# Single-wafer flux cleaner, 300 mm

**Who and why**
- Packaging lines reflow solder bumps on 300 mm wafers. Flux left between the bumps spoils the next step. They need an automatic machine that washes, rinses and dries one wafer at a time, from cassette to cassette.

**Performance**
- 35 wafers an hour; the customers' recipe takes 150 s a wafer
- Cleaner jet of 6 MPa or more, swept from edge to centre; drying at 1500 rpm or more
- Only the outer 5 mm of a wafer's back may be touched
- Cleaner and rinse water at 60 °C within an hour of a 20 °C start
- Cleaner is reused; rinse water goes to drain

**Fits into**
- Open 25-slot cassettes at 10 mm pitch, on kinematic pins (SEMI E57), 900 mm high (E15.1); one full, one empty, 1000 mm apart
- 200 V three-phase, 50 A; air 0.5 MPa; nitrogen 0.3 MPa; exhaust up to 600 m³/h
- Floor space 4.3 x 2.2 m, doors shut; 1700 kg filled
- Goods lift: no piece moved over 2.5 m long, 1.8 m wide, 2.2 m high

**Environment and safety**
- Clean room. The cleaner is a water-based glycol ether: it swells fluororubber and may burn.
- Vapour must not reach waiting wafers
- A leaking tank is caught whole inside the machine
- Losing air or power must not release a wafer
- Opening any door stops the drives

**Business**
- 12 machines a year
- Build cost up to 250,000 euros; one-off tooling up to 10,000 euros

**Our shop**
- We build process equipment in small series, with our own machining, sheet-metal work, welding and assembly. Suppliers cover castings, forgings, mouldings, ceramics, metal spinning, printing, coatings, springs and circuit boards, and the usual catalogues of drives, pneumatics and fluid parts.

## Design

**Two wafers in the wash at once**

The recipe holds a wafer for 150 s. If I allow 30 s for exchanging it, one wash station gives 3600 / 180 = 20 wafers an hour. That misses 35, and two give 40. A batch tank would be cheaper per wafer, but a jet can't sweep wafers that stand 10 mm apart. So I use two identical spin modules.

The cassettes stand at the front, the modules at the back, and a robot runs in a corridor between them. A fixed arm in the middle would need no track. But a cassette's centre lies 500 mm to the side of it and 540 mm in front, so the arm must reach 736 mm and still enter the slots square. I prefer simple axes: travel, lift, turn, and two hands that slide straight.

Tanks and pumps want a place of their own. In one body with the main unit they would make a piece about 3.3 m long, and the goods lift takes 2.5 m. Behind the main unit they would make the machine 2.7 m deep, and the floor allows 2.2 m. So a separate supply cabinet stands at the right, linked by hoses. I draw it turned 6 degrees; the hoses take that up.

**Moving a wafer by its rim**

The outermost stops are the left module at x = 467.5 and the right cassette at 1530, which is 1062.5 mm; the track travels 1080. The hands need 425 mm to a chuck and 405 to a cassette, and get 430. Slots 1 to 25 span 240 mm and the hands lie 25 apart, so with some room to pick up, the lift gets 300. The lower hand carries dirty wafers and the upper one clean ones.

Each fork is alumina, 3.4 mm thick, because aluminium of that thickness would sag about five times as much under the wafer. It is pressed, machined green, fired and ground. The wafer lies in a pocket of 301 mm on a ledge that begins at radius 147.

The robot's structure is 6061 plate, 8 to 32 mm thick, milled and anodised. At 12 a year a casting would spend the tooling money and still need the same milling. Both rail seats of a slide are cut in one set-up. Guides, ball screws and servos are bought.

A vacuum chuck would touch the middle of the wafer's back, so the spin chuck has four PEEK rests and four PEEK levers. A spring of 40 N closes them, and air only opens them, so a lost supply leaves the wafer gripped. A hub stroke of 10 mm opens the fingers about 2. The spindle's servo turns 3000 rpm, and 24:36 teeth make that 2000.

**Hot cleaner at 7 MPa**

Two jets of 3 L/min may run together. Two plungers of 18 mm with a stroke of 8 sweep 254 mm² x 8 mm x 2 x 1730 rpm = 7.0 L/min. A single plunger would need 25.5 mm for the same flow and would load its cam with 4.1 kN at the relief valve's 8 MPa; two bear 2.0 kN each and share the delivery. A brass washdown pump would cost less, but I want only stainless steel, PEEK, fluoropolymers and EPDM between tank and wafer. So I make a small pump: 316L head, hardened 440C plungers, aluminium crankcase, and a bought 1.5 kW motor.

Each tank holds 45 L. Heating that by 40 K takes 7.5 MJ, which is 42 minutes at 3 kW; 2 kW would take 63 and miss the hour. With both heaters on, the machine draws about 11 kW, or 32 A of the 50 before power factor.

Under each bowl a three-way valve sends cleaner back to its tank and rinse water to the drain. In each module one arm carries four nozzles, for jet, cleaner, water and nitrogen. It is 300 mm long and pivots 300 mm from the spindle, so every nozzle passes within 2 mm of the centre.

**Keeping vapour off the cassettes**

Welded partitions part the corridor from the wet bay. The exhaust draws 160 m³/h from the bowls and 220 from the bay, while a half-size filter unit blows in 360. The missing 20 leak in from the corridor and the room, so air flows toward the wet side. A full-size unit would blow about 740, more than the fab's whole allowance.

**Sheet, tube and few tools**

The cost aim settles the processes. The frame is 304 box tube, 50 x 50 x 3, sawn and TIG welded, with 100 x 50 x 4 posts beside the cassette openings. Members that take the robot and the modules have 6 mm walls. Their seats are milled 1 mm down after welding, which leaves 5 mm for M6 threads. Like members share one drilling jig, so a few have spare holes behind a panel.

Panels, chambers and tanks are laser cut, then bent or welded where they need it. The 24 bowls a year are spun from 316L over a simple former; a press tool would not pay. Their cones fall 10 degrees to the drain.

Shutters, gates, splash covers and chuck releases have only two positions. Ten air cylinders work them, and servos go only where a position or speed must vary.

**Order of assembly**

The frame is welded, milled and levelled first. The exhaust header is welded in next, and the valve panels are screwed on. Each spin module is built on its deck and lowered from behind, where two dowels locate it. The robot is built on its bed and slides in from the side. The control cabinet comes next, then the stations, each on six M8 screws, then the supply cabinet. Pressure tests, teaching and interlock tests end the work.

**Check against the brief**

- 35 wafers an hour: 40 by calculation; to be tested.
- Jet 6 MPa: the pump is set for 7; the loss to the nozzle is to be tested. Sweep to the centre: met, within 2 mm with the nozzles upright; a tilted one lands further off, so the holder stays upright until the fan is shown to cover that.
- Drying 1500 rpm: the drive gives 2000; balance and grip are to be tested.
- Outer 5 mm: met. The chuck touches 3, and the fork 3.5 with the wafer hard to one side.
- Warm in an hour: 42 minutes without heat losses; to be tested.
- Cleaner reused, water to drain: met by the diverters.
- Cassettes: met, with stages at 900 mm and 1000 apart; both hands reach all slots.
- Electrical supply: about 32 A before power factor; to be measured. Air: the cylinders are sized for 0.5 MPa. Nitrogen: drying at 0.3 MPa is to be tested. Exhaust: 500 m³/h planned, with 120 of it from the supply cabinet; to be measured.
- Floor 4.3 x 2.2 m: met, 3.86 x 1.91 over hinges, handles and outlets.
- Goods lift: met. The main unit is 2.21 m long, 1.50 wide and 1.97 high once stations and signal lamp are off.
- 1700 kg: I budgeted 1290 filled, but the pieces as drawn add up to about 1480, and the tanks' liquid is about 90 more. That is inside the limit and over my budget; to be weighed.
- Vapour: to be tested. The margin of 20 m³/h is thin, and a clogged duct would use it up, so pressure switches watch both exhausts. Before release the header must draw part of the 100 m³/h that the fab still allows.
- Clean room and cleaner: the seals I choose for the liquid are EPDM, and frames and tanks are earthed; particles are to be counted. Whether the cleaner's mist can ignite isn't shown; a mist can burn even below the liquid's flash point, so it must be tested at 60 °C before release.
- Leaking tank: the tray holds about 49 L beside the tanks' supports, and a tank overflows at 46. The leak sensor must also stop the refill; to be tested.
- Lost air or power: met in the chuck, by its spring. On a fork the wafer only lies in its pocket, behind a rim of 1.2 mm, and the travel has no brake. Running onto a buffer at 600 mm/s means at least 7 m/s², so it may slide out: the travel needs a brake or the fork a grip, and then a power cut at full travel speed is to be tested.
- Doors: each has a switch in the safety circuit; to be proved on the machine.
- Costs: not costed; the parts list must still be priced against 250,000 euros, and the tooling against 10,000. Spinning, sheet work, common jigs and air cylinders serve them.

Some weak spots remain. One caster can bear about 540 kg on an uneven floor and is rated 600, so each corner must be weighed before it rolls. The hands have only 5 mm of stroke to spare at the chuck. An extended hand bends the lift plate, by an estimated 0.3 mm at the fork's tip; teaching must allow for both. Weekly chamber cleaning means taking rear panels off; they have no switch yet, and need one each. Laser-cut edges must be brushed, and only a drawing note asks for it.

design.py (build123d, millimetres) builds the pieces and their assembly, and ends with product, the parts list, where each made piece names the folder of its shop programs. Its other words: bodies: what moves as one, the first standing still; joins: how the copies of a body hold; joints: a tree, each at 0 in the pose drawn; stops: copies that meet at the end of a range; couples: gears, screws, belts and cables; followers: pushed along until they touch; springs: their two ends; cables: drawn only; order: each copy with the way it comes from, and how far; show: about six seconds of the product at work; yearly: how many are made in a year; spec: the ratings, loads, sizes and flows of such a product; drives: what moves each axis; tools: tool points with their payload; fills: oil, gas, sand, potting or vacuum in a vessel, not drawn. Part 1 of 10:

FILE: design.py
"""Wafer flux cleaning system for 300 mm wafers: control cabinet, main unit with two cassette stations, a track robot and two spin modules, and supply cabinet."""

import contextlib
import functools
import itertools
import math
from typing import NamedTuple

from build123d import *


def both(half, about=0):
    """The two places that lie half to each side."""
    return (about - half, about + half)


def grid(us, vs):
    return [(u, v) for u in us for v in vs]


def ring(circle, count, start=45):
    return [(circle / 2 * math.cos(a), circle / 2 * math.sin(a)) for a in (math.radians(start + 360 * k / count) for k in range(count))]


def shifted(points, du=0, dv=0):
    return [(u + du, v + dv) for u, v in points]


def row(first, pitch, count):
    return [first + pitch * k for k in range(count)]


class Bevel(float):
    """At a corner of an outline: a chamfer in place of a radius."""


class Tube(NamedTuple):
    """A frame member: its size along x, y and z, and the lowest corner of each copy.

    mitres: at each end, the side that is cut short (1 the far one, -1 the near one). skim: what is milled off its top after welding.
    turned: the copies that lie end for end. All copies are drilled in one jig, so some have spare holes behind a panel."""
    size: tuple
    corners: list
    wall: float = 3
    mitres: tuple = (0, 0)
    skim: float = 0
    turned: tuple = ()


class Flange(NamedTuple):
    """A motor's face: its square and thickness, pilot, screw size and places, and its shaft with the flat's distance from the axis."""
    square: float
    t: float
    pilot: float
    screw: int
    screws: list
    shaft_d: float
    shaft_l: float
    flat: float


class Pulley(NamedTuple):
    """A timing pulley: its rim, the belt's width, its hub, and its set screw."""
    d: float
    belt_w: float
    hub_d: float
    hub_l: float
    screw: int


class Spring(NamedTuple):
    """A compression spring: its outside diameter, wire and active coils, and its free and fitted length."""
    d: float
    wire: float
    coils: float
    free: float
    fitted: float


class Device(NamedTuple):
    """Switchgear: its size, and the places of its copies on the mounting plate."""
    width: float
    height: float
    depth: float
    places: list


class Panel(NamedTuple):
    """A flat panel on a frame: the way it faces, the level of the frame's face, its two spans, and its screws, if it isn't welded on."""
    faces: str
    level: float
    u: tuple
    v: tuple
    screws: list = []


# ======================================================================================================================
# Sizes. x runs to the right from the main unit's left edge, y backward from its front panels.
# ======================================================================================================================
# Standard parts
PITCH = {3: 0.5, 4: 0.7, 5: 0.8, 6: 1, 8: 1.25, 10: 1.5, 12: 1.75, 16: 2, 20: 2.5}
CLEAR = {3: 3.4, 4: 4.5, 5: 5.5, 6: 6.6, 8: 9, 10: 11, 12: 13.5, 16: 18}
CAP_HEAD = {3: (5.5, 2.5), 4: (7, 3), 5: (8.5, 4), 6: (10, 5), 8: (13, 6), 12: (18, 10)}
BUTTON_HEAD = {3: (5.7, 1.65, 2), 4: (7.6, 2.2, 2.5), 5: (9.5, 2.75, 3), 6: (10.5, 3.3, 4)}
HEXAGON_HEAD = {6: 4}
NUT_FLATS = {4: 7, 6: 10, 8: 13, 11: 17, 12: 18, 16: 24, 22: 30}
NUT_HEIGHT = {4: 3.2, 8: 6.8, 12: 10.8}
BEARINGS = {  # bore, inner ring, outside, width
    608: (8, 12.5, 22, 7), 6804: (20, 23.8, 32, 7), 6006: (30, 38, 55, 13), 6203: (17, 24.4, 40, 12), 6206: (30, 40.2, 62, 16)}
BEARING_GRIP = 0.01  # on the diameter: shafts k5, housings N7
LEAD_IN, BIG_LEAD_IN = Bevel(0.5), Bevel(1)
SEAL_ENTRY, SEAL_ENTRY_ANGLE = 1, 30  # a bore that a seal enters is so much wider at its mouth, on each side
CORD, GROOVE_DEPTH, GROOVE_W = 2, 1.65, 2.6  # O-rings and their grooves
RING_ENTRY, RING_ENTRY_L = 0.5, 1.7  # the cone of 16 degrees that leads a shaft into an O-ring, ISO 3601-2; its edges are polished round
WELD_PLAY = 0.2  # round a pipe that is welded into a sheet
TAP_RUNOUT = 2  # pitches of drilled hole under a blind thread
# All laser-cut metal is deburred before it is bent, welded or coated: edges broken 0.2 to 0.3 on both faces, by brushing
# Screws on what turns or shakes (chucks, arms, pulleys, robot, pump set) go in with medium thread locker

# Wafer: SEMI M1, 300 mm
WAFER_D, WAFER_T = 300, 0.775

# Door hardware
SKIN = 1.5
KNUCKLE = 6  # radius, and height of the hinge's axis over the sheet
HINGE_L, HINGE_LEAF = 40, 18
HINGE_T, HINGE_PIN = 5, 5  # a pair bears 35 N m at its stop
PINTLE_D, PINTLE_L, CABINET_DOOR_SWING = 7, 19, 180  # of the control cabinet's lift-off hinges
DOOR_SWING = 90
CATCH_FOOT, CATCH_HOLES = 6.5, grid(both(9), [30])  # behind the catch's face
CATCH_FACE, KEEPER_T, CATCH_SPACER, CATCH_SPACER_WALL = 30, 3, 30, 3
GRIP_L, GRIP_H = 120, 36
WINDOW_R = 18
WINDOW_LAP, PANE_T = 16, 4
WINDOW_GASKET_T = 1.5  # structural glazing tape of acrylic foam: at 0.085 MPa it holds the smallest pane with 1300 N

# Air cylinders: ISO 6432, bore 20
NOSE_D, NOSE_L, ROD_D, ROD_THREAD = 22, 20, 8, 20
ROD_OUT = 44  # from the nose's shoulder to the tip of the rod, drawn in
BARREL_D, BARREL_L = 27, 68  # its length without the stroke

# Main unit
MAIN_W, MAIN_H = 1820, 1860
MAIN_D = 1400
CABINET_W, CABINET_TOP = 350, 1850
TUBE = 50
BASE_Z = 100
BASE_TOP = BASE_Z + TUBE
SKIM = 1  # the seats of the robot and the spin modules are milled level in one set-up of the welded frame
BED_Z = BASE_TOP - SKIM
TOP_Z = MAIN_H - SKIN - TUBE
HEADER_Z = 1386
POST_X = (0, (MAIN_W - TUBE) / 2, MAIN_W - TUBE)
POST_Y = FRONT_Y, MID_Y, REAR_Y = SKIN, (MAIN_D - TUBE) / 2, MAIN_D - SKIN - TUBE
BAY_W = POST_X[1] - TUBE
BAY_D = MID_Y - FRONT_Y - TUBE
BAY_X = (TUBE + BAY_W / 2, MAIN_W - TUBE - BAY_W / 2)  # the spin modules' middles
DECK_Z, DECK_T = 800, 15  # top of the spin modules' decks
DECK_RAIL_Z = DECK_Z - DECK_T - TUBE + SKIM
PORT_X = (530, 1530)
PORT_POST_W, PORT_GAP = 100, 380
PORT_BOLT_X = both(217)
PORT_BOLT_Z, LEDGE_BOLT_Z = (1337, 1365), 72
ROBOT_Y = 345
BED_RAILS = both(120, ROBOT_Y)
BED_SCREWS = grid(row(290, 690, 3), BED_RAILS)
DECK_SCREWS = grid(both(385), (MID_Y + TUBE / 2, REAR_Y + TUBE / 2))
DECK_DOWELS, DOWEL_D, DOWEL_L, DOWEL_SOCKET = grid(both(355), [REAR_Y + TUBE / 2]), 12, 24, 12.1
DOWEL_GRIP = 0.015  # m6
CABINET_BOLTS = grid((FRONT_Y + 38, REAR_Y + 12), (200, 1770))
FFU_SIZE, BAY_FFU_SIZE = (1175, 575, 200), (575, 575, 200)  # over the corridor and over the wet bay
FFU_Y = (FRONT_Y + TUBE + BAY_D / 2, MID_Y + TUBE + BAY_D / 2)
FFU_HANGERS, FFU_SCREW_Y, FFU_INTAKE = (both(560), both(260)), both(250), 320
DRIP_TRAY = (MAIN_W - TUBE - 5, BAY_D - 10, 40)  # it runs on between the right posts, up to the bulkhead plate
FLOOR_SLOTS = grid(row(MAIN_W / 2 - 600, 200, 7), [ROBOT_Y + y + dy for y in (-220, 0, 175) for dy in both(15)])
LEAK_SENSOR_AT, LEAK_SENSOR_H, FRAME_EARTH_AT = (MAIN_W / 2, 1150), 14, (150, BED_RAILS[0])

# Feet and casters, from a corner of the frame
PAD_W, PAD_T = 140, 12
FOOT_AT, CASTER_AT = (26, 26), (100, 100)
CASTER_H, CASTER_WHEEL, CASTER_TRAIL = 86, 64, 26
# On three wheels one bears up to 540 kg. The trail is less than the radius of the top plate, so the pad takes that load and the stem no bending.
CASTER_TREAD, CASTER_CHEEK, CASTER_TOP, CASTER_STEM, CASTER_PIN = 48, 6, 78, 20, 15
PAD_PLACES = [Pos(x, y, BASE_Z - PAD_T) * Rot(0, 0, 90 * k) for k, (x, y) in enumerate([(0, SKIN), (MAIN_W, SKIN), (MAIN_W, MAIN_D - SKIN), (0, MAIN_D - SKIN)])]

# Exhaust header and valve panels
# At 150 Pa the header draws 160 m3/h from the bowls and 220 from the wet bay, whose filter unit gives 360: the bay stays below the room's pressure.
DUCT_W, DUCT_WALL, DUCT_Z, DUCT_END_T = 100, 3, 370, 3
DUCT_Y = REAR_Y - 2.5 - DUCT_W / 2
OUTLET_D, OUTLET_WALL, OUTLET_L, OUTLET_X, EXHAUST_PANEL_X = 101.6, 2, 110, both(85), both(150, MAIN_W / 2)
DUCT_HOLE, OUTLET_HOLE, OUTLET_RISE, BAY_INTAKE_X = 45, 72, 8, both(330)  # the outlets' holes leave a weir of 19
DUCT_DRAIN_X = 830
STUB_D, STUB_WALL, INLET_L, DUCT_INLET_X = 48.3, 1.6, 45, both(140)
VALVE_PANEL_SCREWS = grid(both(260), [DECK_RAIL_Z + 20])

# Manifold on the middle centre post, which shares the liquids between the bays
MANIFOLD_AT, MANIFOLD_SIZE, MANIFOLD_BORE_OUT = (MAIN_W / 2, 250), (50, 160, 50), 15
LANCE_ROW, RINSE_ROW, CLEANER_ROW, JET_ROW = MANIFOLD_ROWS = (32, 56, 96, 126)
MANIFOLD_SCREWS, MANIFOLD_FEED_D = grid([0], (75, 148)), 7
SMALL_PORT, LARGE_PORT = (10, 10), (16, 18)  # fine threads of pitch 1, and their depths
TEE_REACH, TEE_BRANCH, HOSE_TEE_BRANCH, LANCE_UNION_L = 36, 18, 40, 24

# Panels
PANEL_LOW, PANEL_SEAM, PANEL_TOP = 128, 1395, 1847
ROOF_LIP, LONG_BEND_R = 12, 3
LOW_SCREW_Z, RAIL_SCREW_Z = 140, 31
LOWER_ROWS = (LOW_SCREW_Z, 460, 1240)
SIDE_ROWS, BULKHEAD_TOP = (1050, 1750), 400
HATCH_X, HATCH_Z = both(188, sum(PORT_X) / 2), (855, 1351)
FRONT_HINGE_Z = both(173, sum(HATCH_Z) / 2)  # of the hatch and the hood doors
HATCH_WINDOW, HATCH_GRIP_X = (both(99), both(126)), -143  # from its middle
HATCH_CATCH_X, HATCH_CATCH_Z = PORT_X[0] + PORT_GAP / 2 + PORT_POST_W + CATCH_SPACER, sum(HATCH_Z) / 2
SERVICE_PORTS = grid(row(780, 45, 4), [330])  # air, nitrogen, pure water and fresh cleaner come in at the right side
LINK_PORTS = grid(row(780, 55, 5), [230])  # the conduits from the supply cabinet
AIR, NITROGEN, FRESH_WATER, FRESH_CLEANER = range(len(SERVICE_PORTS))
JET, CLEANER, WATER, SIGNALS, POWER = range(len(LINK_PORTS))  # the cleaner returns beside the jet's hose
GLAND_PLATE_T = 4
BULKHEAD_FACE = MAIN_W + GLAND_PLATE_T
RETURN_PUMP_AT, RETURN_PUMP_HOLES = (1130, 330), grid(both(56), (0, 34))  # inside the bulkhead plate
RETURN_INLETS, RETURN_OUTLET = ((-18, -36, 115), (75, -36, 45)), (20, -36, 105)
SERVICE_LOOPS = [(2170, 190, 80), (2140, 160, 80), (2170, 230, 70), (2170, 260, 60)]  # where each of their tubes reaches farthest
CONDUIT_SAGS = [(2130 + 15 * k, 370 + 55 * k, 80) for k in range(5)]
DRAIN_PORT = (1220, 225)  # in the bulkhead plate
WASTE_REACH, WASTE_TAILS = 190, ((-1, 85), (-1, 125), (1, 125), (1, 160))  # the side and the place of each branch
TUBE_WAY = (BAY_X[0] + 375, 400)  # through each partition
TUBE_WAY_D, UNION_REACH, GLAND_REACH, FITTING_NECK = 64, 22, 24, 16
GATE_OPENING, PARTITION_LAP = (both(215, BAY_X[0]), (740, 1115)), 10
PANELS = {
    "front left": Panel("-Y", SKIN, (3, PORT_X[0] - 242), (PANEL_LOW, PANEL_SEAM - 1), grid((18, PORT_X[0] - 280), LOWER_ROWS)),
    "front middle": Panel("-Y", SKIN, (PORT_X[0] + 242, PORT_X[1] - 242), (PANEL_LOW, PANEL_SEAM - 13), grid((PORT_X[0] + 280, PORT_X[1] - 280), LOWER_ROWS)),
    "front right": Panel("-Y", SKIN, (PORT_X[1] + 242, MAIN_W), (PANEL_LOW, PANEL_SEAM - 1), grid([MAIN_W - 10], LOWER_ROWS)),
    "front upper": Panel("-Y", SKIN, (1, MAIN_W / 2 - 1), (PANEL_SEAM + 1, PANEL_TOP),
        grid((TUBE / 4, MAIN_W / 4, MAIN_W / 2 - TUBE / 4), (HEADER_Z + RAIL_SCREW_Z, TOP_Z + RAIL_SCREW_Z))),
    "side front": Panel("+X", MAIN_W, (0, MAIN_D / 2 - 1), (PANEL_LOW, MAIN_H), grid((26, MID_Y + 12), (250, *SIDE_ROWS))),
    "side rear": Panel("+X", MAIN_W, (MAIN_D / 2 + 1, MAIN_D), (BULKHEAD_TOP + 2, MAIN_H), grid((MID_Y + 38, MAIN_D - 26), (450, *SIDE_ROWS))),
    "bulkhead": Panel("+X", MAIN_W, (MAIN_D / 2 + 1, MAIN_D), (PANEL_LOW, BULKHEAD_TOP)),
    "rear lower": Panel("+Y", MAIN_D - SKIN, (1, EXHAUST_PANEL_X[0] - 2), (PANEL_LOW, DECK_RAIL_Z + 24), grid((80, 680), (LOW_SCREW_Z, DECK_RAIL_Z + 13))),
    "exhaust": Panel("+Y", MAIN_D - SKIN, EXHAUST_PANEL_X, (PANEL_LOW, DECK_RAIL_Z + 24)),
    "rear upper": Panel("+Y", MAIN_D - SKIN, (1, MAIN_W / 2 - 1), (DECK_RAIL_Z + 26, PANEL_TOP),
        grid((TUBE / 4, MAIN_W / 2 - TUBE / 4), (820, 1330, TOP_Z + RAIL_SCREW_Z))),
    "partition": Panel("-Y", MID_Y, both(BAY_W / 2 + PARTITION_LAP, BAY_X[0]), (BASE_TOP - PARTITION_LAP, TOP_Z + PARTITION_LAP)),
    "roof": Panel("+Z", MAIN_H - SKIN, (0, MAIN_W), (0, MAIN_D), grid(both(560, MAIN_W / 2), [y + TUBE / 2 for y in POST_Y[::2]])),
}
PANEL_REPEAT = {"front upper": MAIN_W / 2, "rear lower": EXHAUST_PANEL_X[1] + 1, "rear upper": MAIN_W / 2,
    "partition": BAY_X[1] - BAY_X[0]}  # how far to the right the second one stands

# Main frame
POST_L, PORT_POST_L, CROSS_L = TOP_Z - BASE_TOP, HEADER_Z - BASE_TOP, REAR_Y - FRONT_Y - TUBE
PORT_POST = (PORT_POST_W, TUBE, PORT_POST_L)
HEAVY_WALL = 6  # of the members that are tapped for the robot, the spin modules and the pump set
MAIN_TUBES = {
    "base front rail": Tube((MAIN_W + CABINET_W, TUBE, TUBE), [(-CABINET_W, FRONT_Y, BASE_Z)], mitres=(1, 0)),
    "base rear rail": Tube((MAIN_W + CABINET_W, TUBE, TUBE), [(-CABINET_W, REAR_Y, BASE_Z)], mitres=(-1, 0)),
    "base left rail": Tube((TUBE, CROSS_L + 2 * TUBE, TUBE), [(-CABINET_W, FRONT_Y, BASE_Z)], mitres=(1, 1)),
    "cross rail": Tube((TUBE, CROSS_L, TUBE), [(x, FRONT_Y + TUBE, z) for z, x in grid((BASE_Z, TOP_Z), POST_X[::2])]),
    "middle rail": Tube((MAIN_W - 2 * TUBE, TUBE, TUBE), [(TUBE, MID_Y, z) for z in (BASE_Z, TOP_Z)]),
    "bed bearer": Tube((MAIN_W - 2 * TUBE, TUBE, TUBE), [(TUBE, y - TUBE / 2, BASE_Z) for y in BED_RAILS], HEAVY_WALL, skim=SKIM),
    "tray bearer": Tube((TUBE, BAY_D, TUBE), [(x - TUBE / 2, MID_Y + TUBE, BASE_Z) for x in BAY_X]),
    "front left post": Tube((TUBE, TUBE, PORT_POST_L), [(0, FRONT_Y, BASE_TOP)]),
    "port post": Tube(PORT_POST, [(x + side, FRONT_Y, BASE_TOP) for side, x in grid((-PORT_GAP / 2 - PORT_POST_W, PORT_GAP / 2), PORT_X)], 4),
    "long rail": Tube((MAIN_W, TUBE, TUBE), [(0, FRONT_Y, HEADER_Z), (0, FRONT_Y, TOP_Z), (0, REAR_Y, TOP_Z)], turned=(2,)),
    "upper post": Tube((TUBE, TUBE, TOP_Z - HEADER_Z - TUBE), [(x, FRONT_Y, HEADER_Z + TUBE) for x in POST_X]),
    "middle side post": Tube((TUBE, TUBE, POST_L), [(x, MID_Y, BASE_TOP) for x in POST_X[::2]], turned=(0,)),
    "middle centre post": Tube((TUBE, TUBE, POST_L), [(POST_X[1], MID_Y, BASE_TOP)]),
    "rear left post": Tube((TUBE, TUBE, POST_L), [(POST_X[0], REAR_Y, BASE_TOP)]),
    "rear post": Tube((TUBE, TUBE, POST_L), [(x, REAR_Y, BASE_TOP) for x in POST_X[1:]]),
    "front deck rail": Tube((BAY_W, TUBE, TUBE), [(x - BAY_W / 2, MID_Y, DECK_RAIL_Z) for x in BAY_X], HEAVY_WALL, skim=SKIM),
    "rear deck rail": Tube((BAY_W, TUBE, TUBE), [(x - BAY_W / 2, REAR_Y, DECK_RAIL_Z) for x in BAY_X], HEAVY_WALL, skim=SKIM),
}
MAIN_TAPS = [  # diameter, the face that is drilled, its level, and the places on it; M6 and M8 go through both walls of a post
    *[(4, p.faces, p.level, p.screws + (shifted(p.screws, PANEL_REPEAT[name]) if name in PANEL_REPEAT else [])) for name, p in PANELS.items()],
    *[(8, "-Y", y, shifted(grid(PORT_BOLT_X, PORT_BOLT_Z), x)) for x, y in grid(PORT_X, (FRONT_Y, FRONT_Y + TUBE))],
    *[(6, "+Z", DECK_Z - DECK_T, shifted(DECK_SCREWS, x)) for x in BAY_X],
    *[(DOWEL_SOCKET, "+Z", DECK_Z - DECK_T, shifted(DECK_DOWELS, x)) for x in BAY_X],
    *[(6, "+Y", MID_Y + TUBE, shifted(VALVE_PANEL_SCREWS, x)) for x in BAY_X],
    *[(6, "+Y", y, shifted(MANIFOLD_SCREWS, *MANIFOLD_AT)) for y in (MID_Y, MID_Y + TUBE)],
    (6, "+Z", BED_Z, [*BED_SCREWS, FRAME_EARTH_AT]),
    *[(6, "-X", x, CABINET_BOLTS) for x in (0, TUBE)],
    (CLEAR[16], "-Z", BASE_Z, [tuple((place * Pos(*FOOT_AT)).position)[:2] for place in PAD_PLACES]),
]

# Cassette station, from its middle
PLATE_W, PLATE_T, PLATE_LOW = 480, 20, 40
PLATE_Y = (SKIN - PLATE_T, SKIN)
LOWER_COVER_X, LOWER_COVER_Z = both(212), (118, 640)
LOWER_COVER_SCREWS = grid(both(200), (128, 373, 622)) + [(0, 128)]
COVER_GRIP_L, COVER_GRIP_Z = 100, 547
WIRE_GROOVE_X, WIRE_GROOVE_Z, WIRE_GROOVE_W, WIRE_GROOVE_R = -120, (490, 700), 24, 7  # under the lower cover
PORT_FOOT_X, PORT_FOOT_OUT, PORT_FOOT_Z = (-165, 165), 26, (42, 62)
PORT_FOOT_SCREWS = grid(both(18), [sum(PORT_FOOT_Z) / 2])
HOUSING_FRONT, HOUSING_LOW = -375, 647
HOOD_W, HOOD_Z = 540, (862, 1320)
HOOD_REAR_Y, HOOD_FRONT_Y, DOOR_Y = (-176, -3), (-391, -180), (-414, -395)
HOOD_FLANGE = 26
HOOD_RIM_W, HOOD_RIM_T, HOOD_RIM_GAP = 40, 3, 1.5  # its feet stand clear of the deck
BUMPER_AT = (12 - HOOD_W / 2, -190)
HOOD_SCREWS = grid(both(HOOD_W / 2 - 15), (-370, -240, -120, -60))
HOOD_EARTH_AT = (-14, 1075)
DOOR_WINDOW = (both(99), (904, 1228))
DOOR_GRIP_AT = (-235, 1068)
BRACKET_T, BRACKET_X = 12, both(229)
BRACKET_Z = (HOUSING_LOW + SKIN, HOOD_Z[0] + SKIN)
BRACKET_BOLT_Z, BRACKET_SCREW_Y = (675, 835), (-340, -55)
STATION_DECK_Z = (BRACKET_Z[1], BRACKET_Z[1] + 10)
DOOR_CATCH_X = -195
LOAD_Z, CASSETTE_Y = 900, -195  # SEMI E15.1 load height
LOCATING_PINS = [(-115, 80), (115, 80), (0, -120)]  # SEMI E57 kinematic coupling
STAGE_POSTS = [(-115, -90), (115, -90), (0, 105)]
STAGE_T, PIN_SHANK, SENSOR_L, SENSOR_NUT = LOAD_Z - STATION_DECK_Z[1], 8, 50, 4
DECK_WIRE_AT = (-50, -42)
SLIDE_OUT_AT = (0, CASSETTE_Y + WAFER_D / 2 + 3)  # a beam that a wafer breaks if it has slid further out than the fork can catch
FIRST_WAFER, SLOT_PITCH, SLOTS = 44, 10, 25
LOT, TAKEN = range(11, 15), 3
PORT_OPENING = (both(165), (915, 1215))
SHUTTER_W, SHUTTER_Z, SHUTTER_STROKE = 346, (895, 1225), 320
SLIDER_T, SLIDER_OFF, SLIDER_ROD = 2, 2, 23  # a shutter or gate: its sheet, its gap to the wall, and its cylinder's axis
SLIDER_BRACKET_T = 3
SLIDER_BRACKET_SCREWS = grid(both(26), [-24])
PASSAGE_SENSOR_AT = (-40, SLIDER_ROD)  # before a gate
SHUTTER_GUIDE_L, GUIDE_SCREW_OUT, GUIDE_X = 650, 7, (-6, 14)
GUIDE_GROOVE = ((GUIDE_X[0], 0.2), (SLIDER_OFF - 0.15, SLIDER_OFF + SLIDER_T + 0.15))

# Motors and belts
FLANGE_60 = Flange(60, 7, 50, 5, ring(70, 4), 14, 30, 6)
FLANGE_40 = Flange(40, 5, 30, 4, ring(46, 2), 8, 25, 3.5)
MOTOR_PLATE_T = 10
SERVO_L, BRAKE_SERVO_L, HAND_SERVO_L, STEPPER_L = 100, 137, 82, 120
MOTOR_PLUG = (38, 36)  # from the axis, and from the motor's end
PULLEY_24, PULLEY_36 = Pulley(38, 15, 32, 9, 5), Pulley(57, 15, 44, 9, 5)  # pitch 5
PULLEY_20 = Pulley(19, 6, 17, 6, 3)  # pitch 3; the bought pulleys and belts are drawn at the pitch line, without their teeth
COUPLING_L, COUPLING_GRIP = 35, 15

# Robot: guides and ball screws, from their mounting face
RAIL_Y, RAIL_H, RAIL_PITCH = both(65), 22, 180
BLOCK_L, BLOCK_H, BLOCK_HOLES = 84, 40, grid(both(17.5), both(17.5))
RAIL_W, RAIL_SEAT, RAIL_ROOM = 23, 2, 0.5  # both rails of a slide lie in seats that are milled in one set-up
RAIL_SEAT_Y = both(RAIL_Y[1] + RAIL_ROOM / 2)  # each rail is pushed against the inner shoulder as it is screwed down; the room lies outside it
# The travel rails are ordered with their holes in a position zone of 0.4; the bed holds 0.5, and each screw has 1 of room
SLIDE_H = BLOCK_H - RAIL_SEAT
SCREW_Z, SCREW_END = 22, 30
NUT_HOLES = grid(both(18), both(16))
SUPPORT_L, SUPPORT_H, SUPPORT_HOLES = 24, 24, both(26)
BUFFER_D, BUFFER_H, BUFFER_Y, BUFFER_SCREW = 26, 25, 73, 12
SLAB = 15  # the robot's plates

# Robot: travel and lift
TRAVEL, TRAVEL_MIDDLE, TRAVEL_LEAD, TRAVEL_BLOCKS = 1080, 1000, 32, both(65)
ROBOT_X = BAY_X[1]
CARRIAGE_Z = BED_Z + SLAB + SLIDE_H
LIFT, LIFT_MIDDLE, LIFT_LEAD, LIFT_BLOCKS = 300, 508, 10, (0,)
LIFT_NOW = 148  # above its lowest place
COLUMN_Y, COLUMN_W, COLUMN_MIDDLE = 110, 190, LIFT_MIDDLE - CARRIAGE_Z - SLAB
GUSSET_X, GUSSET_T, GUSSET_D, GUSSET_SCREW_Z = both(88), 12, 80, (45, 380)
GUSSET_FOOT_SCREWS = grid(GUSSET_X, (COLUMN_Y + SLAB + 20, COLUMN_Y + SLAB + 65))
COLUMN_FOOT_SCREWS = grid(both(62), [COLUMN_Y + SLAB / 2])
LIFT_BELT_SPAN, LIFT_PLATE_T, LIFT_PLATE_TOP = 74.4, 25, 442  # the top, from the middle of its blocks
LIFT_MOTOR_SCREW_X = both(48)
LIFT_GUARD_W, LIFT_GUARD_D, LIFT_GUARD_FLANGE, LIFT_GUARD_Z = 76, 59, 17, (-50, 14)  # its edges, from the pulley's top
SHELF_SCREWS = grid((-44, 0, 44), [64])
MOTOR_TAKE_UP = 4  # the lift's and the hands' motors slide in slots to tension their belts
ACTUATOR_D, ACTUATOR_H, ACTUATOR_DROP, ACTUATOR_BORE, ACTUATOR_SCREWS = 80, 20, 85, 17, ring(92, 4, 0)
OUTPUT_SCREWS = ring(45, 4)
LOOM_GLAND, LOOM_AT = 25, (54, 335)  # in each gusset
CHAIN_Y, CHAIN_R, CHAIN_PITCH, CHAIN_LINKS = 600, 90, 35, (28, 8, 3)  # the drag chain; its links lie in the trough, in the bend and on top
CHAIN_W, CHAIN_H, CHAIN_WALL, CHAIN_FOOT, CHAIN_SCREWS = 56, 26, 3, (24, 84), grid([0], both(36))
CHAIN_X = ROBOT_X + (CHAIN_LINKS[2] - CHAIN_LINKS[0]) * CHAIN_PITCH  # its fixed end
TROUGH_X, TROUGH_W, TROUGH_H, TROUGH_T = (-40, 1200), 104, 26, 4
TOW_T, TOW_SCREWS = 4, grid(GUSSET_X, [35])
TOW_Z = BASE_Z + TROUGH_T + 2 * CHAIN_R - CARRIAGE_Z - SLAB
LIFT_CHAIN_X, LIFT_CHAIN_LINKS = 160, (3, 8, 6)  # it hangs beside the column: links on the mast's side, in the bend and on the lift's side
CHAIN_POST_Z, CHAIN_POST_SCREWS = (120, 300), grid([50], (140, 280))  # on a gusset
LOOM_SHELF_Z, LOOM_ARM_Z, LOOM_SHELF_W, LOOM_ARM_H = 30, 100, 50, 30  # the bracket on the lift plate, over its ball nut
LOOM_ARM_SCREWS = grid((-10, 50), [LOOM_ARM_Z])

# Robot: head and hands, from the top of its base plate
HEAD_W, HEAD_INSIDE, HEAD_T, HEAD_H = 184, 241, 10, 52
WAFER_SENSOR_AT, WAFER_SENSOR_TOP = (0, 110), 30
LEAD_HOLE, SENSOR_LEAD_AT, MAPPER_LEAD_AT = 10, (0, 145), (-48, -228)
HEAD_SCREWS = grid(both(70), both(HEAD_INSIDE + HEAD_T / 2))
MAPPER_Y, MAPPER_FOOT = (-268, -237), 2
HAND_STROKE, HAND_LEAD = 430, 20
HAND_SCREW_X, HAND_RAIL_X, HAND_AXIS_Z = 40.5, 72, 22
HAND_RAIL_L, HAND_RAIL_HOLES = 470, (*both(220), *both(60))  # four of the rail's holes, which lie at a pitch of 40
HAND_BLOCK_L, HAND_BLOCK_H, HAND_BLOCK_HOLES = 42, 16, grid(both(12.5), both(10))
HAND_NUT_TOP, HAND_NUT_HOLES = 34, [(-8, -11), (8, 11)]
CARRIER_TOP, CARRIER_L, CARRIER_SCREW_Z = 40, 32, 28
RISER_T, RISER_SCREW_Y = 12, both(9)
LOWER_RISER, UPPER_RISER = (106, 58), (162, 83)  # how far out and how high; the upper one passes round the lower hand's wafer
HAND_STEP = UPPER_RISER[1] - LOWER_RISER[1]
WRIST_T, WRIST_L, HAND_L = 8, 183, 350  # HAND_L: from the carrier to the wafer's centre
BLADE_T, BLADE_SEAT, BLADE_SCREWS = 3.4, 2.2, [(-20, -174), (20, -174), (0, -190)]
BLADE_FLOOR, BLADE_RELIEF, BLADE_POCKET, BLADE_MOUTH = 1.7, WAFER_D - 6, WAFER_D + 1, WAFER_D + 6

# Spin module, from the spindle's axis on the top of its deck
SPIN_Y, WAFER_Z = 905, 250
DECK_W = 800
CHAMBER_W, CHAMBER_Y, CHAMBER_H, CHAMBER_T, CHAMBER_LIP = 720, (MID_Y - SPIN_Y, 370), 450, 2, 24
LID_SKIRT, DOUBLER_T, DOUBLER_W, FLOOR_DRAIN_AT = 14, 4, 24, (-200, 346)
SLIT = (both(168), both(25, WAFER_Z - 5))  # SEMI E21.1, 336 x 50
LID_LEDGE, LID_SWITCH_AT = (90, 30, 8), (25, CHAMBER_Y[1] + 15)
LID_SCREWS = grid([0], (CHAMBER_Y[0] + 15, LID_SWITCH_AT[1]))
GATE_W, GATE_Z, SHORT_STROKE, GATE_GUIDE_L = 366, (200, 285), 80, 160
BOWL_R, BOWL_FLAT, BOWL_RIM, BOWL_EYE = 220, 60, 178, 76.5
BOWL_FLOOR, BOWL_SLOPE, FLOOR_SLOPE = SKIN, 10, 2  # the bowl stands on the deck, and its cone is seal-welded into the chamber's floor
EXHAUST_AT, DRAIN_AT, DRAIN_D, DRAIN_WALL = ring(190, 4)[2:], [(0, -74)], 25, 1.5
STUB_END = -55
FLOOR_STUB_END = STUB_END + CHAMBER_T - BOWL_FLOOR
STANDPIPE_TOP, STANDPIPE_PORT, STANDPIPE_PORT_Z, HAT_D, HAT_SKIRT, HAT_T = 90, 22, 74, 70, 34, 2
GUTTER_W, GUTTER_H, GUTTER_X, GUTTER_SLOPE = 60, 15, (-8, 145), 5
COVER_R, COVER_MOUTH, COVER_Z = 205, 172, (85, 225)
EAR_Z, EAR_T = 185, 4
COVER_RODS, COVER_ROD_Z = grid(both(250), [0]), 13
ROD_TOWER_D, ROD_TOWER_H, ROD_BUSH = 30, 125, (18, 22)  # raised, the rod still reaches 10 below its bush
SPINDLE_D, SPINDLE_Z = 30, (-85, 199)
GASKET_T, GASKET_STEP = 2, 1.6  # a flange lands metal on metal, and its step squeezes the gasket by a fifth
QUILL_D, QUILL_Z, QUILL_FLANGE_D, QUILL_LAND_D = 76, (-30, 160), 116, 104
QUILL_FLANGE_Z = (BOWL_FLOOR, BOWL_FLOOR + 11)
QUILL_BOLTS, QUILL_CAP_SCREWS = ring(94, 4), ring(66, 3, 30)
TOP_CAP_T, BOTTOM_CAP_T, SEAL_T, SEAL_GRIP = 12, 6, 7, 0.3
SEAL_Z = 2  # above the upper bearing
FLOAT_PLAY, FLOAT_GAP = 0.02, 0.5  # round and under the upper bearing's outer ring, which slides; the lower bearing locates the spindle
SPINDLE_END_D, SEAL_TRACK_PLAY, BUSH_SEAT = 28, 0.05, 13.96
SPINDLE_BORE, QUILL_BORE, ARM_TOWER_BORE, TOWER_BORE, UMBRELLA_BORE, HUB_BORE = 13, 49, 25, 14, 12.2, 12.02
SPINDLE_RELIEF_D, PILLAR_RELIEF_D = 27.7, 6.2  # DIN 76
SPIN_BELT_SPAN = 150
PILLAR_L, PILLAR_FLATS, PILLAR_STUD, PILLARS = 63, 19, (2.5, 14), grid(both(48), [0])
BELT_TAKE_UP = 6
SPIN_GUARD_W, SPIN_GUARD_Y, SPIN_GUARD_H, SPIN_GUARD_EAR = 92, (-45, 138), 74, (76, 30)  # an ear's reach and width
MOTOR_PLATE = (116, 68)
MOTOR_Z = -DECK_T - PILLAR_L - MOTOR_PLATE_T  # the faces of the motors under the deck
SPIDER_Z, SPIDER_SCREWS, CHUCK_ARMS = (204, 214), ring(21, 4, 0), (45, 135, 225, 315)
REGISTER_D, REGISTER_H, REGISTER_PLAY = 40, 2.5, 0.01  # the umbrella centres the spider; chuck and spindle are balanced as one, to G6.3, and match-marked
REST_SCREWS = grid([144], both(6.5))
LEVER_PIVOT, LEVER_NOSE, LEVER_Z, LEVER_T = 153, 16, 224, 6
LEVER_SLOT, REST_FLOOR = both(LEVER_T / 2 + 0.05), 2
LEVER_EYE, REST_EYE, PIN_KNURL, LEVER_ROOT = 3.05, 3, (3.1, 5), 7
HUB_TOP, CLAMP_STROKE, CLAMP_OVERTRAVEL, RELEASE_GAP = 230, 10, 3, 5
HUB_FOOT = SPIDER_Z[1] + CLAMP_OVERTRAVEL
CENTRE_THREAD, SPRING_NUT_L, LOCK_NUT_L, BUSH_L, BUSH_FLANGE = 11, 6, 5, 15, 1
CLAMP_SPRING = Spring(18, 1.8, 7, 44, 31)
SPRING_NUT_FLATS, SPRING_SPIGOT = 22, 3
CENTRE_SHAFT_END = SPINDLE_Z[0] - BUSH_FLANGE - CLAMP_SPRING.fitted - SPRING_NUT_L - LOCK_NUT_L
BRIDGE_Z, BRIDGE_POSTS, RELEASE_SCREWS = (-195, -185), grid(both(62), [0]), ring(48, 2)
LANCE_D, LANCE_WALL, LANCE_BLOCK_T, LANCE_Z = 6, 1.5, 20, (-235, 241.5)
LANCE_SEAT, LANCE_RECESS, LANCE_PITCH, LANCE_BUSH_SEAT = LANCE_D + 0.05, (18, 8), 0.5, 9
LANCE_JOURNAL_D, LANCE_JOURNAL_Z = 5.9, LANCE_Z[1] - 32  # turned, where the chuck's bush runs on it
NOZZLE_STEM, NOZZLE_GRIP, NOZZLE_RELIEF, NOZZLE_TOP, NOZZLE_BORE = 4, 10, (3.3, 1.2), 6, 1.5
ARM_L, ARM_BEARING, ARM_SWING = 300, 25, 75  # its pivot lies at that angle behind the spindle
[ARM_PIVOT] = ring(2 * ARM_L, 1, ARM_BEARING)
ARM_SEAT_D, ARM_SEAT_H, ARM_SEAT_BORE = 90, 15, 28
ARM_TOWER_H, ARM_TOWER_SCREWS, ARM_Z = 192, ring(60, 3, 90), (355, 371)  # at any tilt the nozzles pass over the raised cover
ARM_FOOT_D, ARM_LAND_D, ARM_UMBRELLA_BORE = 82, 70, 19.86
ARM_STOP_R, ARM_STOP_HUB, ARM_STOP_SECTOR, ARM_STOP_T, ARM_STOP_Z = 48, 34, 75, 12, -25
ARM_STOP_EYE, ARM_STOP_FLAT = 18, 8
HOLDER_T, HOLDER_PORTS = 20, grid([0], (-31, -13, 13, 31))  # jet, cleaner, water, nitrogen
HOSE_SLOT_Y, CONNECTOR_L, GROMMET_WAYS = (385, 425), 20, ring(16, 4)
COMB_AT, COMB_H, COMB_HOLES = (100, 0), 21, grid((-22, -10, 10, 22), [12])
ELBOW_MOUTH = (-20, 10)
HOSE_ENTRY = (325, ARM_Z[1] + COMB_HOLES[0][1])  # in the chamber's back: the hoses lie level from there to the comb, and the sweep bends them to R 200
VALVE_PANEL_T, VALVE_Z = 4, 640
VALVE_WAYS, VALVE_PORT, VALVE_BORE_OUT = row(-63, 42, 4), 36, 18
VALVE_HOLES, JET_VALVE_HOLES, DIVERTER_HOLES, ISLAND_HOLES, REGULATOR_HOLES = (grid(both(half), [0]) for half in (92, 29, 45, 82, 44))
PROCESS_VALVES, JET_VALVE, DIVERTER, ISLAND, REGULATOR = (-190, VALVE_Z), (290, VALVE_Z), (190, 510), (10, 695), (0, 560)
DIVERTER_OUT, DIVERTER_PORT, DIVERTER_BRANCH = 30, 55, 38
REGULATOR_OUT, REGULATOR_PORT, ISLAND_H = 33, 38, 55
# Lance and rinse carry water, so they open only while the diverter stands to waste.
SOLENOIDS = dict(zip(("lance", "cleaner", "rinse", "nitrogen", "cover", "release", "gate", "shutter", "diverter", "jet"), row(-63, 14, 10)))

# Jet valve, along its stem from the valve panel
# The spring shuts it with 210 N against 157 N of liquid on the stem; air at 0.5 MPa opens it with 360 N.
JET_BAR, JET_LIFT = 70, 2
JET_BODY, JET_INLET_Z, JET_OUTLET_Z, JET_PASSAGE = (70, 48, 42), 10, 22, 4
JET_COUNTERBORE, JET_SCREW_Z = 7.5, 26
JET_SEAT_D, JET_SEAT_Z, JET_ROOM_D, JET_PASSAGE_ENDS = 3, 18, 7, (5, 0)
NEEDLE_D, JET_STEM_D, JET_PISTON_D, JET_PLAY = 5, 10, 32, 0.08
BONNET_FLATS, BONNET_NOSE, BONNET_FLOOR, BONNET_RELIEF = 41, 31, 56, (14.4, 2)
JET_PISTON_Z, STEM_RING_Z, JET_WEEP_Z = (57, 65), 50, 45
PILOT_Z, PILOT_BORE, PILOT_RISER, RISER_D, RISER_DEPTH = 50, 2.5, (0, 11), 4.5, 9
JET_SPRING = Spring(24, 3, 4, 39, 28)
JET_CAP_D, JET_CAP_L, JET_CAP_RELIEF = 36, 13, (33.7, 3)

# Control cabinet
CABINET_T, CABINET_LID_T, CABINET_RETURN = 2, 4, 30
CABINET_X = -CABINET_W / 2
FAN_AT, FAN_D, FAN_SCREWS = (CABINET_X + 3, 1730), 116, grid(both(52.5), both(52.5))
KEY_SWITCH_AT = (-49, 1730)
SCREEN_AT, SCREEN, SCREEN_BODY, SCREEN_GLASS = (CABINET_X, 1455), (212, 171), (196, 155), (149, 114)
BUTTON_D, BUTTON_Z = 22, 1273
BUTTON_X = row(-88.75, 35.5, 6)
BUTTON_PLATE_SCREWS = grid(both(110), both(32))
SQUARE_BUTTONS = grid(both(49, CABINET_X - 4), [1202])
STOP_BUTTON_AT = (CABINET_X, 1300)  # on the back
ISOLATOR_AT, ISOLATOR = (CABINET_X, 1550), (70, 90, 80)  # on the back
RATING_PLATE_AT, RATING_PLATE_SCREWS = (-43, 181), grid(both(31), both(19))
SIDE_COVER = ((33, 486), (160, 1820))
SIDE_COVER_STUDS = grid((43, 476), (400, 1580))
BLANK_AT, BLANK_HOLE = (285, 322), 100
CABINET_DOOR_W, CABINET_DOOR_Y, CABINET_DOOR_Z = 416, (718, 1138), (164, 1820)
CABINET_HINGE_Z, CABINET_LOCKS, LOCK_REACH, LOCK_DEPTH = (470, 1520), grid([-100], both(800)), 36, 16
HINGE_POST = Tube((30, 20, CABINET_TOP - BASE_TOP - 2 * CABINET_LID_T), [(CABINET_T - CABINET_W, SIDE_COVER[0][1], BASE_TOP + CABINET_LID_T)], 2)
LOUVRE_AT, LOUVRE_W, LOUVRE_CUTOUT = (60, 370), 250, 223
WALL_EARTH_AT, DOOR_EARTH_AT, LUG_L = (480, 330), (160, 0), 24
EYE_BOLTS = grid([CABINET_X], (28, MAIN_D - 28))
POLE_AT, CONDUIT_AT = (-106, 100), (-130, 880)
ELBOW_END, ELBOW_BORE = (-130, 0, 88), 52
ELBOW_D, ELBOW_R, ELBOW_RIB = 60, 72, 4
POLE_H, LAMP_H = 240, 100
CABLE_WAYS, CABLE_WAY = [(345, 205), (1000, 230)], (200, 60)  # the wet bay's lies above the drip tray's rim

# Inside the control cabinet, across its mounting plate
MOUNT_OFF, MOUNT_T, MOUNT_W, MOUNT_Y, MOUNT_Z = 20, 4, 820, sum(CABINET_DOOR_Y) / 2, (260, 1720)
MOUNT_SCREW_X, MOUNT_BAR_Z = both(395), (290, 1690)
MOUNT_SCREWS = grid(MOUNT_SCREW_X, MOUNT_BAR_Z)
DIN_L, DIN_H, DIN_Z, DIN_SCREW_X = 760, 7.5, (1600, 1370, 380), both(240)
TRUNK_Z = (1485, 1230, 560)
DRIVE_HOLES = grid([0], both(78))
TRUNK_SLOT_PITCH = 40
MAIN_BREAKER = Device(75, 130, 90, grid([-320], DIN_Z[:1]))
BRANCH_BREAKERS = Device(54, 85, 76, grid(row(-220, 60, 5), DIN_Z[:1]))
CONTACTORS = Device(45, 85, 100, grid(row(90, 55, 2), DIN_Z[:1]))
HEATER_RELAYS = Device(45, 100, 110, grid(row(240, 70, 2), DIN_Z[:1]))
POWER_SUPPLY = Device(60, 125, 125, [(-320, DIN_Z[1])])
SAFETY_RELAY = Device(45, 100, 115, [(-230, DIN_Z[1])])
CONTROLLER = Device(340, 90, 95, [(20, DIN_Z[1])])
MOTOR_STARTERS = Device(22.5, 99, 114, grid(row(-355, 30, 3), DIN_Z[2:]))
TERMINALS = Device(240, 56, 50, grid(both(140), DIN_Z[2:]))
EARTH_BLOCK = Device(70, 56, 50, grid([330], DIN_Z[2:]))
SERVO_DRIVES = Device(60, 140, 170, grid(row(-280, 120, 4), [1060]))
STEPPER_DRIVERS = Device(30, 100, 90, grid(row(290, 50, 2), DIN_Z[1:2]))
INVERTER = Device(108, 140, 130, [(-40, 800)])
BOARD_AT, BOARD_SIZE, BOARD_HOLES, BOARD_OFF = (220, 800), (160, 100), grid(both(40), both(33)), 10
BOARD_T, BOARD_R = 1.6, 2
BOARD_FIELD_PLUGS = {"doors": -53, "leaks": -23.5, "exhaust": -8, "wafers": 22, "levels": 55}  # screw terminals along its lower edge
BOARD_PANEL_PLUGS = {"supply": -62, "safety": -40, "controller": 36}  # and along its upper edge

# Supply cabinet, from its front left corner
SUPPLY_PLACE = Pos(2398, -25, 0) * Rot(0, 0, 6)
SUPPLY_W, SUPPLY_H = 1110, 1675
SUPPLY_D = 800
LIGHT_TUBE, SUPPLY_DOOR_T = 40, 20
SUPPLY_X = (SKIN, SUPPLY_W - SKIN - LIGHT_TUBE)
SUPPLY_Y = (SUPPLY_DOOR_T, SUPPLY_D - SKIN - LIGHT_TUBE)
SUPPLY_FLOOR, SUPPLY_TOP_Z = BASE_Z + LIGHT_TUBE, SUPPLY_H - SKIN - LIGHT_TUBE
SUPPLY_INNER_W, SUPPLY_INNER_D = SUPPLY_X[1] - SUPPLY_X[0] - LIGHT_TUBE, SUPPLY_Y[1] - SUPPLY_Y[0] - LIGHT_TUBE
SUPPLY_POST_X = [x + LIGHT_TUBE / 2 for x in SUPPLY_X]
SUPPLY_DOOR_W, SUPPLY_DOOR_X, SUPPLY_DOOR_Z = SUPPLY_W / 2 - 3, (SUPPLY_W / 4, 3 * SUPPLY_W / 4), (150, SUPPLY_H - 2)
PULLS, PULL_CUTOUT = grid(both(163), [858]), (94, 36)
SUPPLY_CATCH_Z, LEDGE_T, LEDGE_LIP, LEDGE_LEAN = 1300, 3, 16, 30
HOOK_W, HOOK_Z, HOOK_LIP, HOOK_SLOT = 80, (1638, 1660), 20, (8.5, 14)
SUPPLY_GLANDS = grid(row(165, 55, 5), [226])
SUPPLY_PAD, SUPPLY_CASTER_AT, SUPPLY_FOOT_AT = (165, 175), (72, 48), (135, 145)
SUPPLY_PAD_PLACES = [
    Pos(SKIN, SUPPLY_Y[0], BASE_Z - PAD_T), Pos(SUPPLY_W - SKIN, SUPPLY_Y[0], BASE_Z) * Rot(0, 180, 0),
    Pos(SUPPLY_W - SKIN, SUPPLY_D - SKIN, BASE_Z - PAD_T) * Rot(0, 0, 180), Pos(SKIN, SUPPLY_D - SKIN, BASE_Z) * Rot(180, 0, 0)]

# Inside the supply cabinet
SUPPLY_TRAY = (SUPPLY_INNER_W - 8, SUPPLY_INNER_D - 8, 75)
TANK_BED, TANK_BED_H, TANK_BED_T = (990, 444), 75, 6
BED_ARCHES, ARCH_H, ARCH_R = ((-455, -218), both(138), (218, 455)), 35, 12  # between its feet, of which the inner ones stand over the base's cross rails
PUMP_STAND, PUMP_STAND_T, PUMP_STAND_ARCHES = (600, 140), 4, ((-138, 138), (218, 330))
TRAY_DRAIN_AT, TRAY_SENSOR_AT = (-300, -270), (-380, -270)  # on the open floor behind the left door
TANK_BED_AT = (SUPPLY_W / 2, (SUPPLY_Y[0] + SUPPLY_Y[1] + LIGHT_TUBE) / 2)
TANKS, TANK_SIZE, TANK_T, TANK_LIFT, TANK_LIP = grid(both(250), [105]), (420, 400, 330), 2, 20, 22
TANK_FEET, TANK_EARTH_AT, BED_EARTH_AT = grid(both(TANK_SIZE[0] / 2 + 16), [0]), (-60, -165), (20, -250)
TANK_FALL, HAND_HOLE_AT, HAND_HOLE = 30, (115, -100), 129

TANK_OUTLET, TANK_DRAIN, TANK_VALVE_L, TANK_LID_T = (-140, TANK_LIFT + 35), (170, TANK_LIFT + 20), 66, 6
# A fill valve that sticks open passes 7 L/min at 0.3 MPa. The overflow takes that before the level reaches the lid, so the tank bears no more than its own head.
TANK_OVERFLOW, TRAP_OUT, TRAP_DROP, OVERFLOW_STUB_Z, WELD_NECK = (120, TANK_LIFT + 304), 45, 110, 112, 4
OVERFLOW_STUBS = shifted(TANKS, TANK_OVERFLOW[0], -TANK_SIZE[1] / 2 - TRAP_OUT)
FILL_AT, FILL_PORT, FILL_VALVE_H = (-150, 20), (-30, 22), 78
HEATER_AT, HEATER_SCREWS = (80, 60), ring(76, 3, 90)
TANK_INLET, PROBE_AT, FLOAT_AT = (-80, 130), (0, -100), (-130, -100)
VENT_AT = (165, 150)
FEED_PUMPS, FEED_PUMP_HOLES = grid(both(250, 80), [-235]), grid([0], both(48))
FEED_INLET, FEED_OUTLET = (-135, 56), (-95, 110)
SHELF_Z, SHELF_Y = 980, (290, 590)  # 340 over the heaters' heads, which need 305 to be drawn
BOX_SIZE, BOX_Y, BOX_HOLES, BOX_PLUGS, BOX_PLUG_L = (280, 90), (-120, 30), grid(both(152), [0]), [(-68, 26), (-100, 60), (-36, 60)], 45  # the terminal box
BOX_GLANDS, BOX_GLAND_L = grid(row(-120, 30, 9), (28, 64)), 18
TERMINAL_BOX_AT = (SUPPLY_W / 2, SHELF_Z + LIGHT_TUBE / 2)
SUPPLY_STUB_AT, SUPPLY_STUB_Z, SUPPLY_STUB_WALL, SUPPLY_STUB_PORTS = (400, 1150), (-70, 60), 3, [(0, -38)]  # it draws 120 m3/h
AIR_MOUNTS, AIR_MOUNT_H, PUMP_BED_T = grid(both(290), both((SHELF_Y[1] - SHELF_Y[0]) / 2)), 45, 8
PUMP_BELT_SPAN, PUMP_SHAFT_Z, PUMP_SHAFT_D, PUMP_FACE_Y, PUMP_PULLEY_OUT = 280, 90, 24, -95, 10
MOTOR_KEY, CAMSHAFT_KEY = (8, 5), (5, 3)  # DIN 6885: the width, and by how much less than that it stands proud of the shaft
PUMP_FEET = grid(both(70), (56, 181))  # IEC 90L, behind the shaft's shoulder
GUARD_W, GUARD_Y, GUARD_H, GUARD_BACK_T = 380, (-150, -97), 135, 3
GUARD_SCREWS = grid(both(GUARD_W / 2 + 12), [sum(GUARD_Y) / 2])
FILTER_PANEL_T, FILTER_PANEL_Z = 6, (1260, 1420, 1540)
FILTERS, FILTER_HOLES, FILTER_OUT, FILTER_PORT = grid(both(335, SUPPLY_W / 2), [1480]), grid(both(35), [30]), 62, 66
FILTER_BLEED, BLEED_BORE = (24, 34), 0.6  # the mouth of a filter's bleed valve, and its orifice, which passes 0.4 L/min
RELIEF_AT, RELIEF_HOLES, RELIEF_OUT, RELIEF_PORT, RELIEF_SPILL = (SUPPLY_W / 2, 1300), grid(both(50), [-20]), 40, 62, (-20, -45)
JET_FILTER_L = 100

# Pressure pump, about the middle of its camshaft, which lies along Z; the plungers rise along Y and stand at half stroke
# Two plungers of 18 with a stroke of 8 sweep 7.0 L/min at 1730 rpm and deliver 6.3; the inverter sets 1640 rpm for both jets and 820 for one.
# At the relief valve's 8 MPa each bears 2040 N, and the shaft takes 1.05 kW.
# At half stroke the cam bears 4 off a plunger's axis. Its crosshead takes those 7.5 N m at 0.9 MPa in splashed oil, and leaves the guide 80 N at the most.
PLUNGER_D, PLUNGER_L, THROW, PLUNGERS = 18, 123, 4, grid([0], both(18))
CROSSHEAD_D, CROSSHEAD_L, CROSSHEAD_PLAY, OIL_FLAT = 30, 45, 0.04, 13.5
OIL_PORTS = grid((-32, 26), [0])  # the gauge and the breather
OIL_PASSAGE, OIL_LITRES, ROD_SEAL, SHAFT_SEAL_D, SEAL_BOSS = 6, 0.05, (24, 3), 28, (38, 16)
CRANKCASE_W, CRANKCASE_L, CRANKCASE_TOP, CRANK_BORE = 100, 84, 134, 72
CRANKCASE_FEET, END_COVER_SCREWS = grid(both(36), both(28)), ring(84, 3, 30)
END_COVER_D, END_COVER_T, END_COVER_SPIGOT = 96, 10, 6
CAM_COLLAR_D, CAM_SHOULDER, JOURNAL_SHOULDER_D = 46, (36, 3), 21
CAMSHAFT_END_D, CAMSHAFT_END_PLAY, CAMSHAFT_END_L, CAMSHAFT_KEY_L = 16, 0.02, 40, 20
CAM_GRIP = 0.015  # m5: the load goes round the cam bearings' inner rings
RETURN_SPRING = Spring(29, 2.8, 4, 46, 32)
PLUNGER_GUIDE_D, PLUNGER_SEAL, GUIDE_SPIGOT, WEEP_GROOVE = 33, (25, 6), 4, (30, (-7, -3))
PUMP_HEAD_W, PUMP_HEAD_H, PUMP_CHAMBER, HEAD_BOLTS = 90, 44, (19, 31), grid(both(16), both(34))
CHECK_VALVE_Y, CHECK_VALVE_NOSE, GALLERY_X, GALLERY_D = 26, (12, 21, 29), both(28), 7  # the nose: its diameter, and how deep it begins and ends

# Supply cabinet's panels and frame
SUPPLY_REAR_ROWS = (300, 950, 1600)
SUPPLY_PANELS = {
    "gland": Panel("-X", SKIN, (SUPPLY_Y[0] + 1, SUPPLY_D), (SUPPLY_FLOOR, 258)),
    "left": Panel("-X", SKIN, (SUPPLY_Y[0] + 1, SUPPLY_D), (260, SUPPLY_H)),
    "right": Panel("+X", SUPPLY_W - SKIN, (SUPPLY_Y[0] + 1, SUPPLY_D), (SUPPLY_FLOOR, SUPPLY_H)),
    "rear": Panel("+Y", SUPPLY_D - SKIN, (2, SUPPLY_W - 2), (SUPPLY_FLOOR, SUPPLY_H), grid(SUPPLY_POST_X, SUPPLY_REAR_ROWS)),
    "roof": Panel("+Z", SUPPLY_H - SKIN, (2, SUPPLY_W - 2), (SUPPLY_Y[0] + 1, SUPPLY_D - 2)),
}
SUPPLY_LONG, SUPPLY_SHORT, SUPPLY_CROSS = (SUPPLY_W - 2 * SKIN, LIGHT_TUBE, LIGHT_TUBE), (SUPPLY_INNER_W, LIGHT_TUBE, LIGHT_TUBE), (LIGHT_TUBE, SUPPLY_INNER_D,
    LIGHT_TUBE)
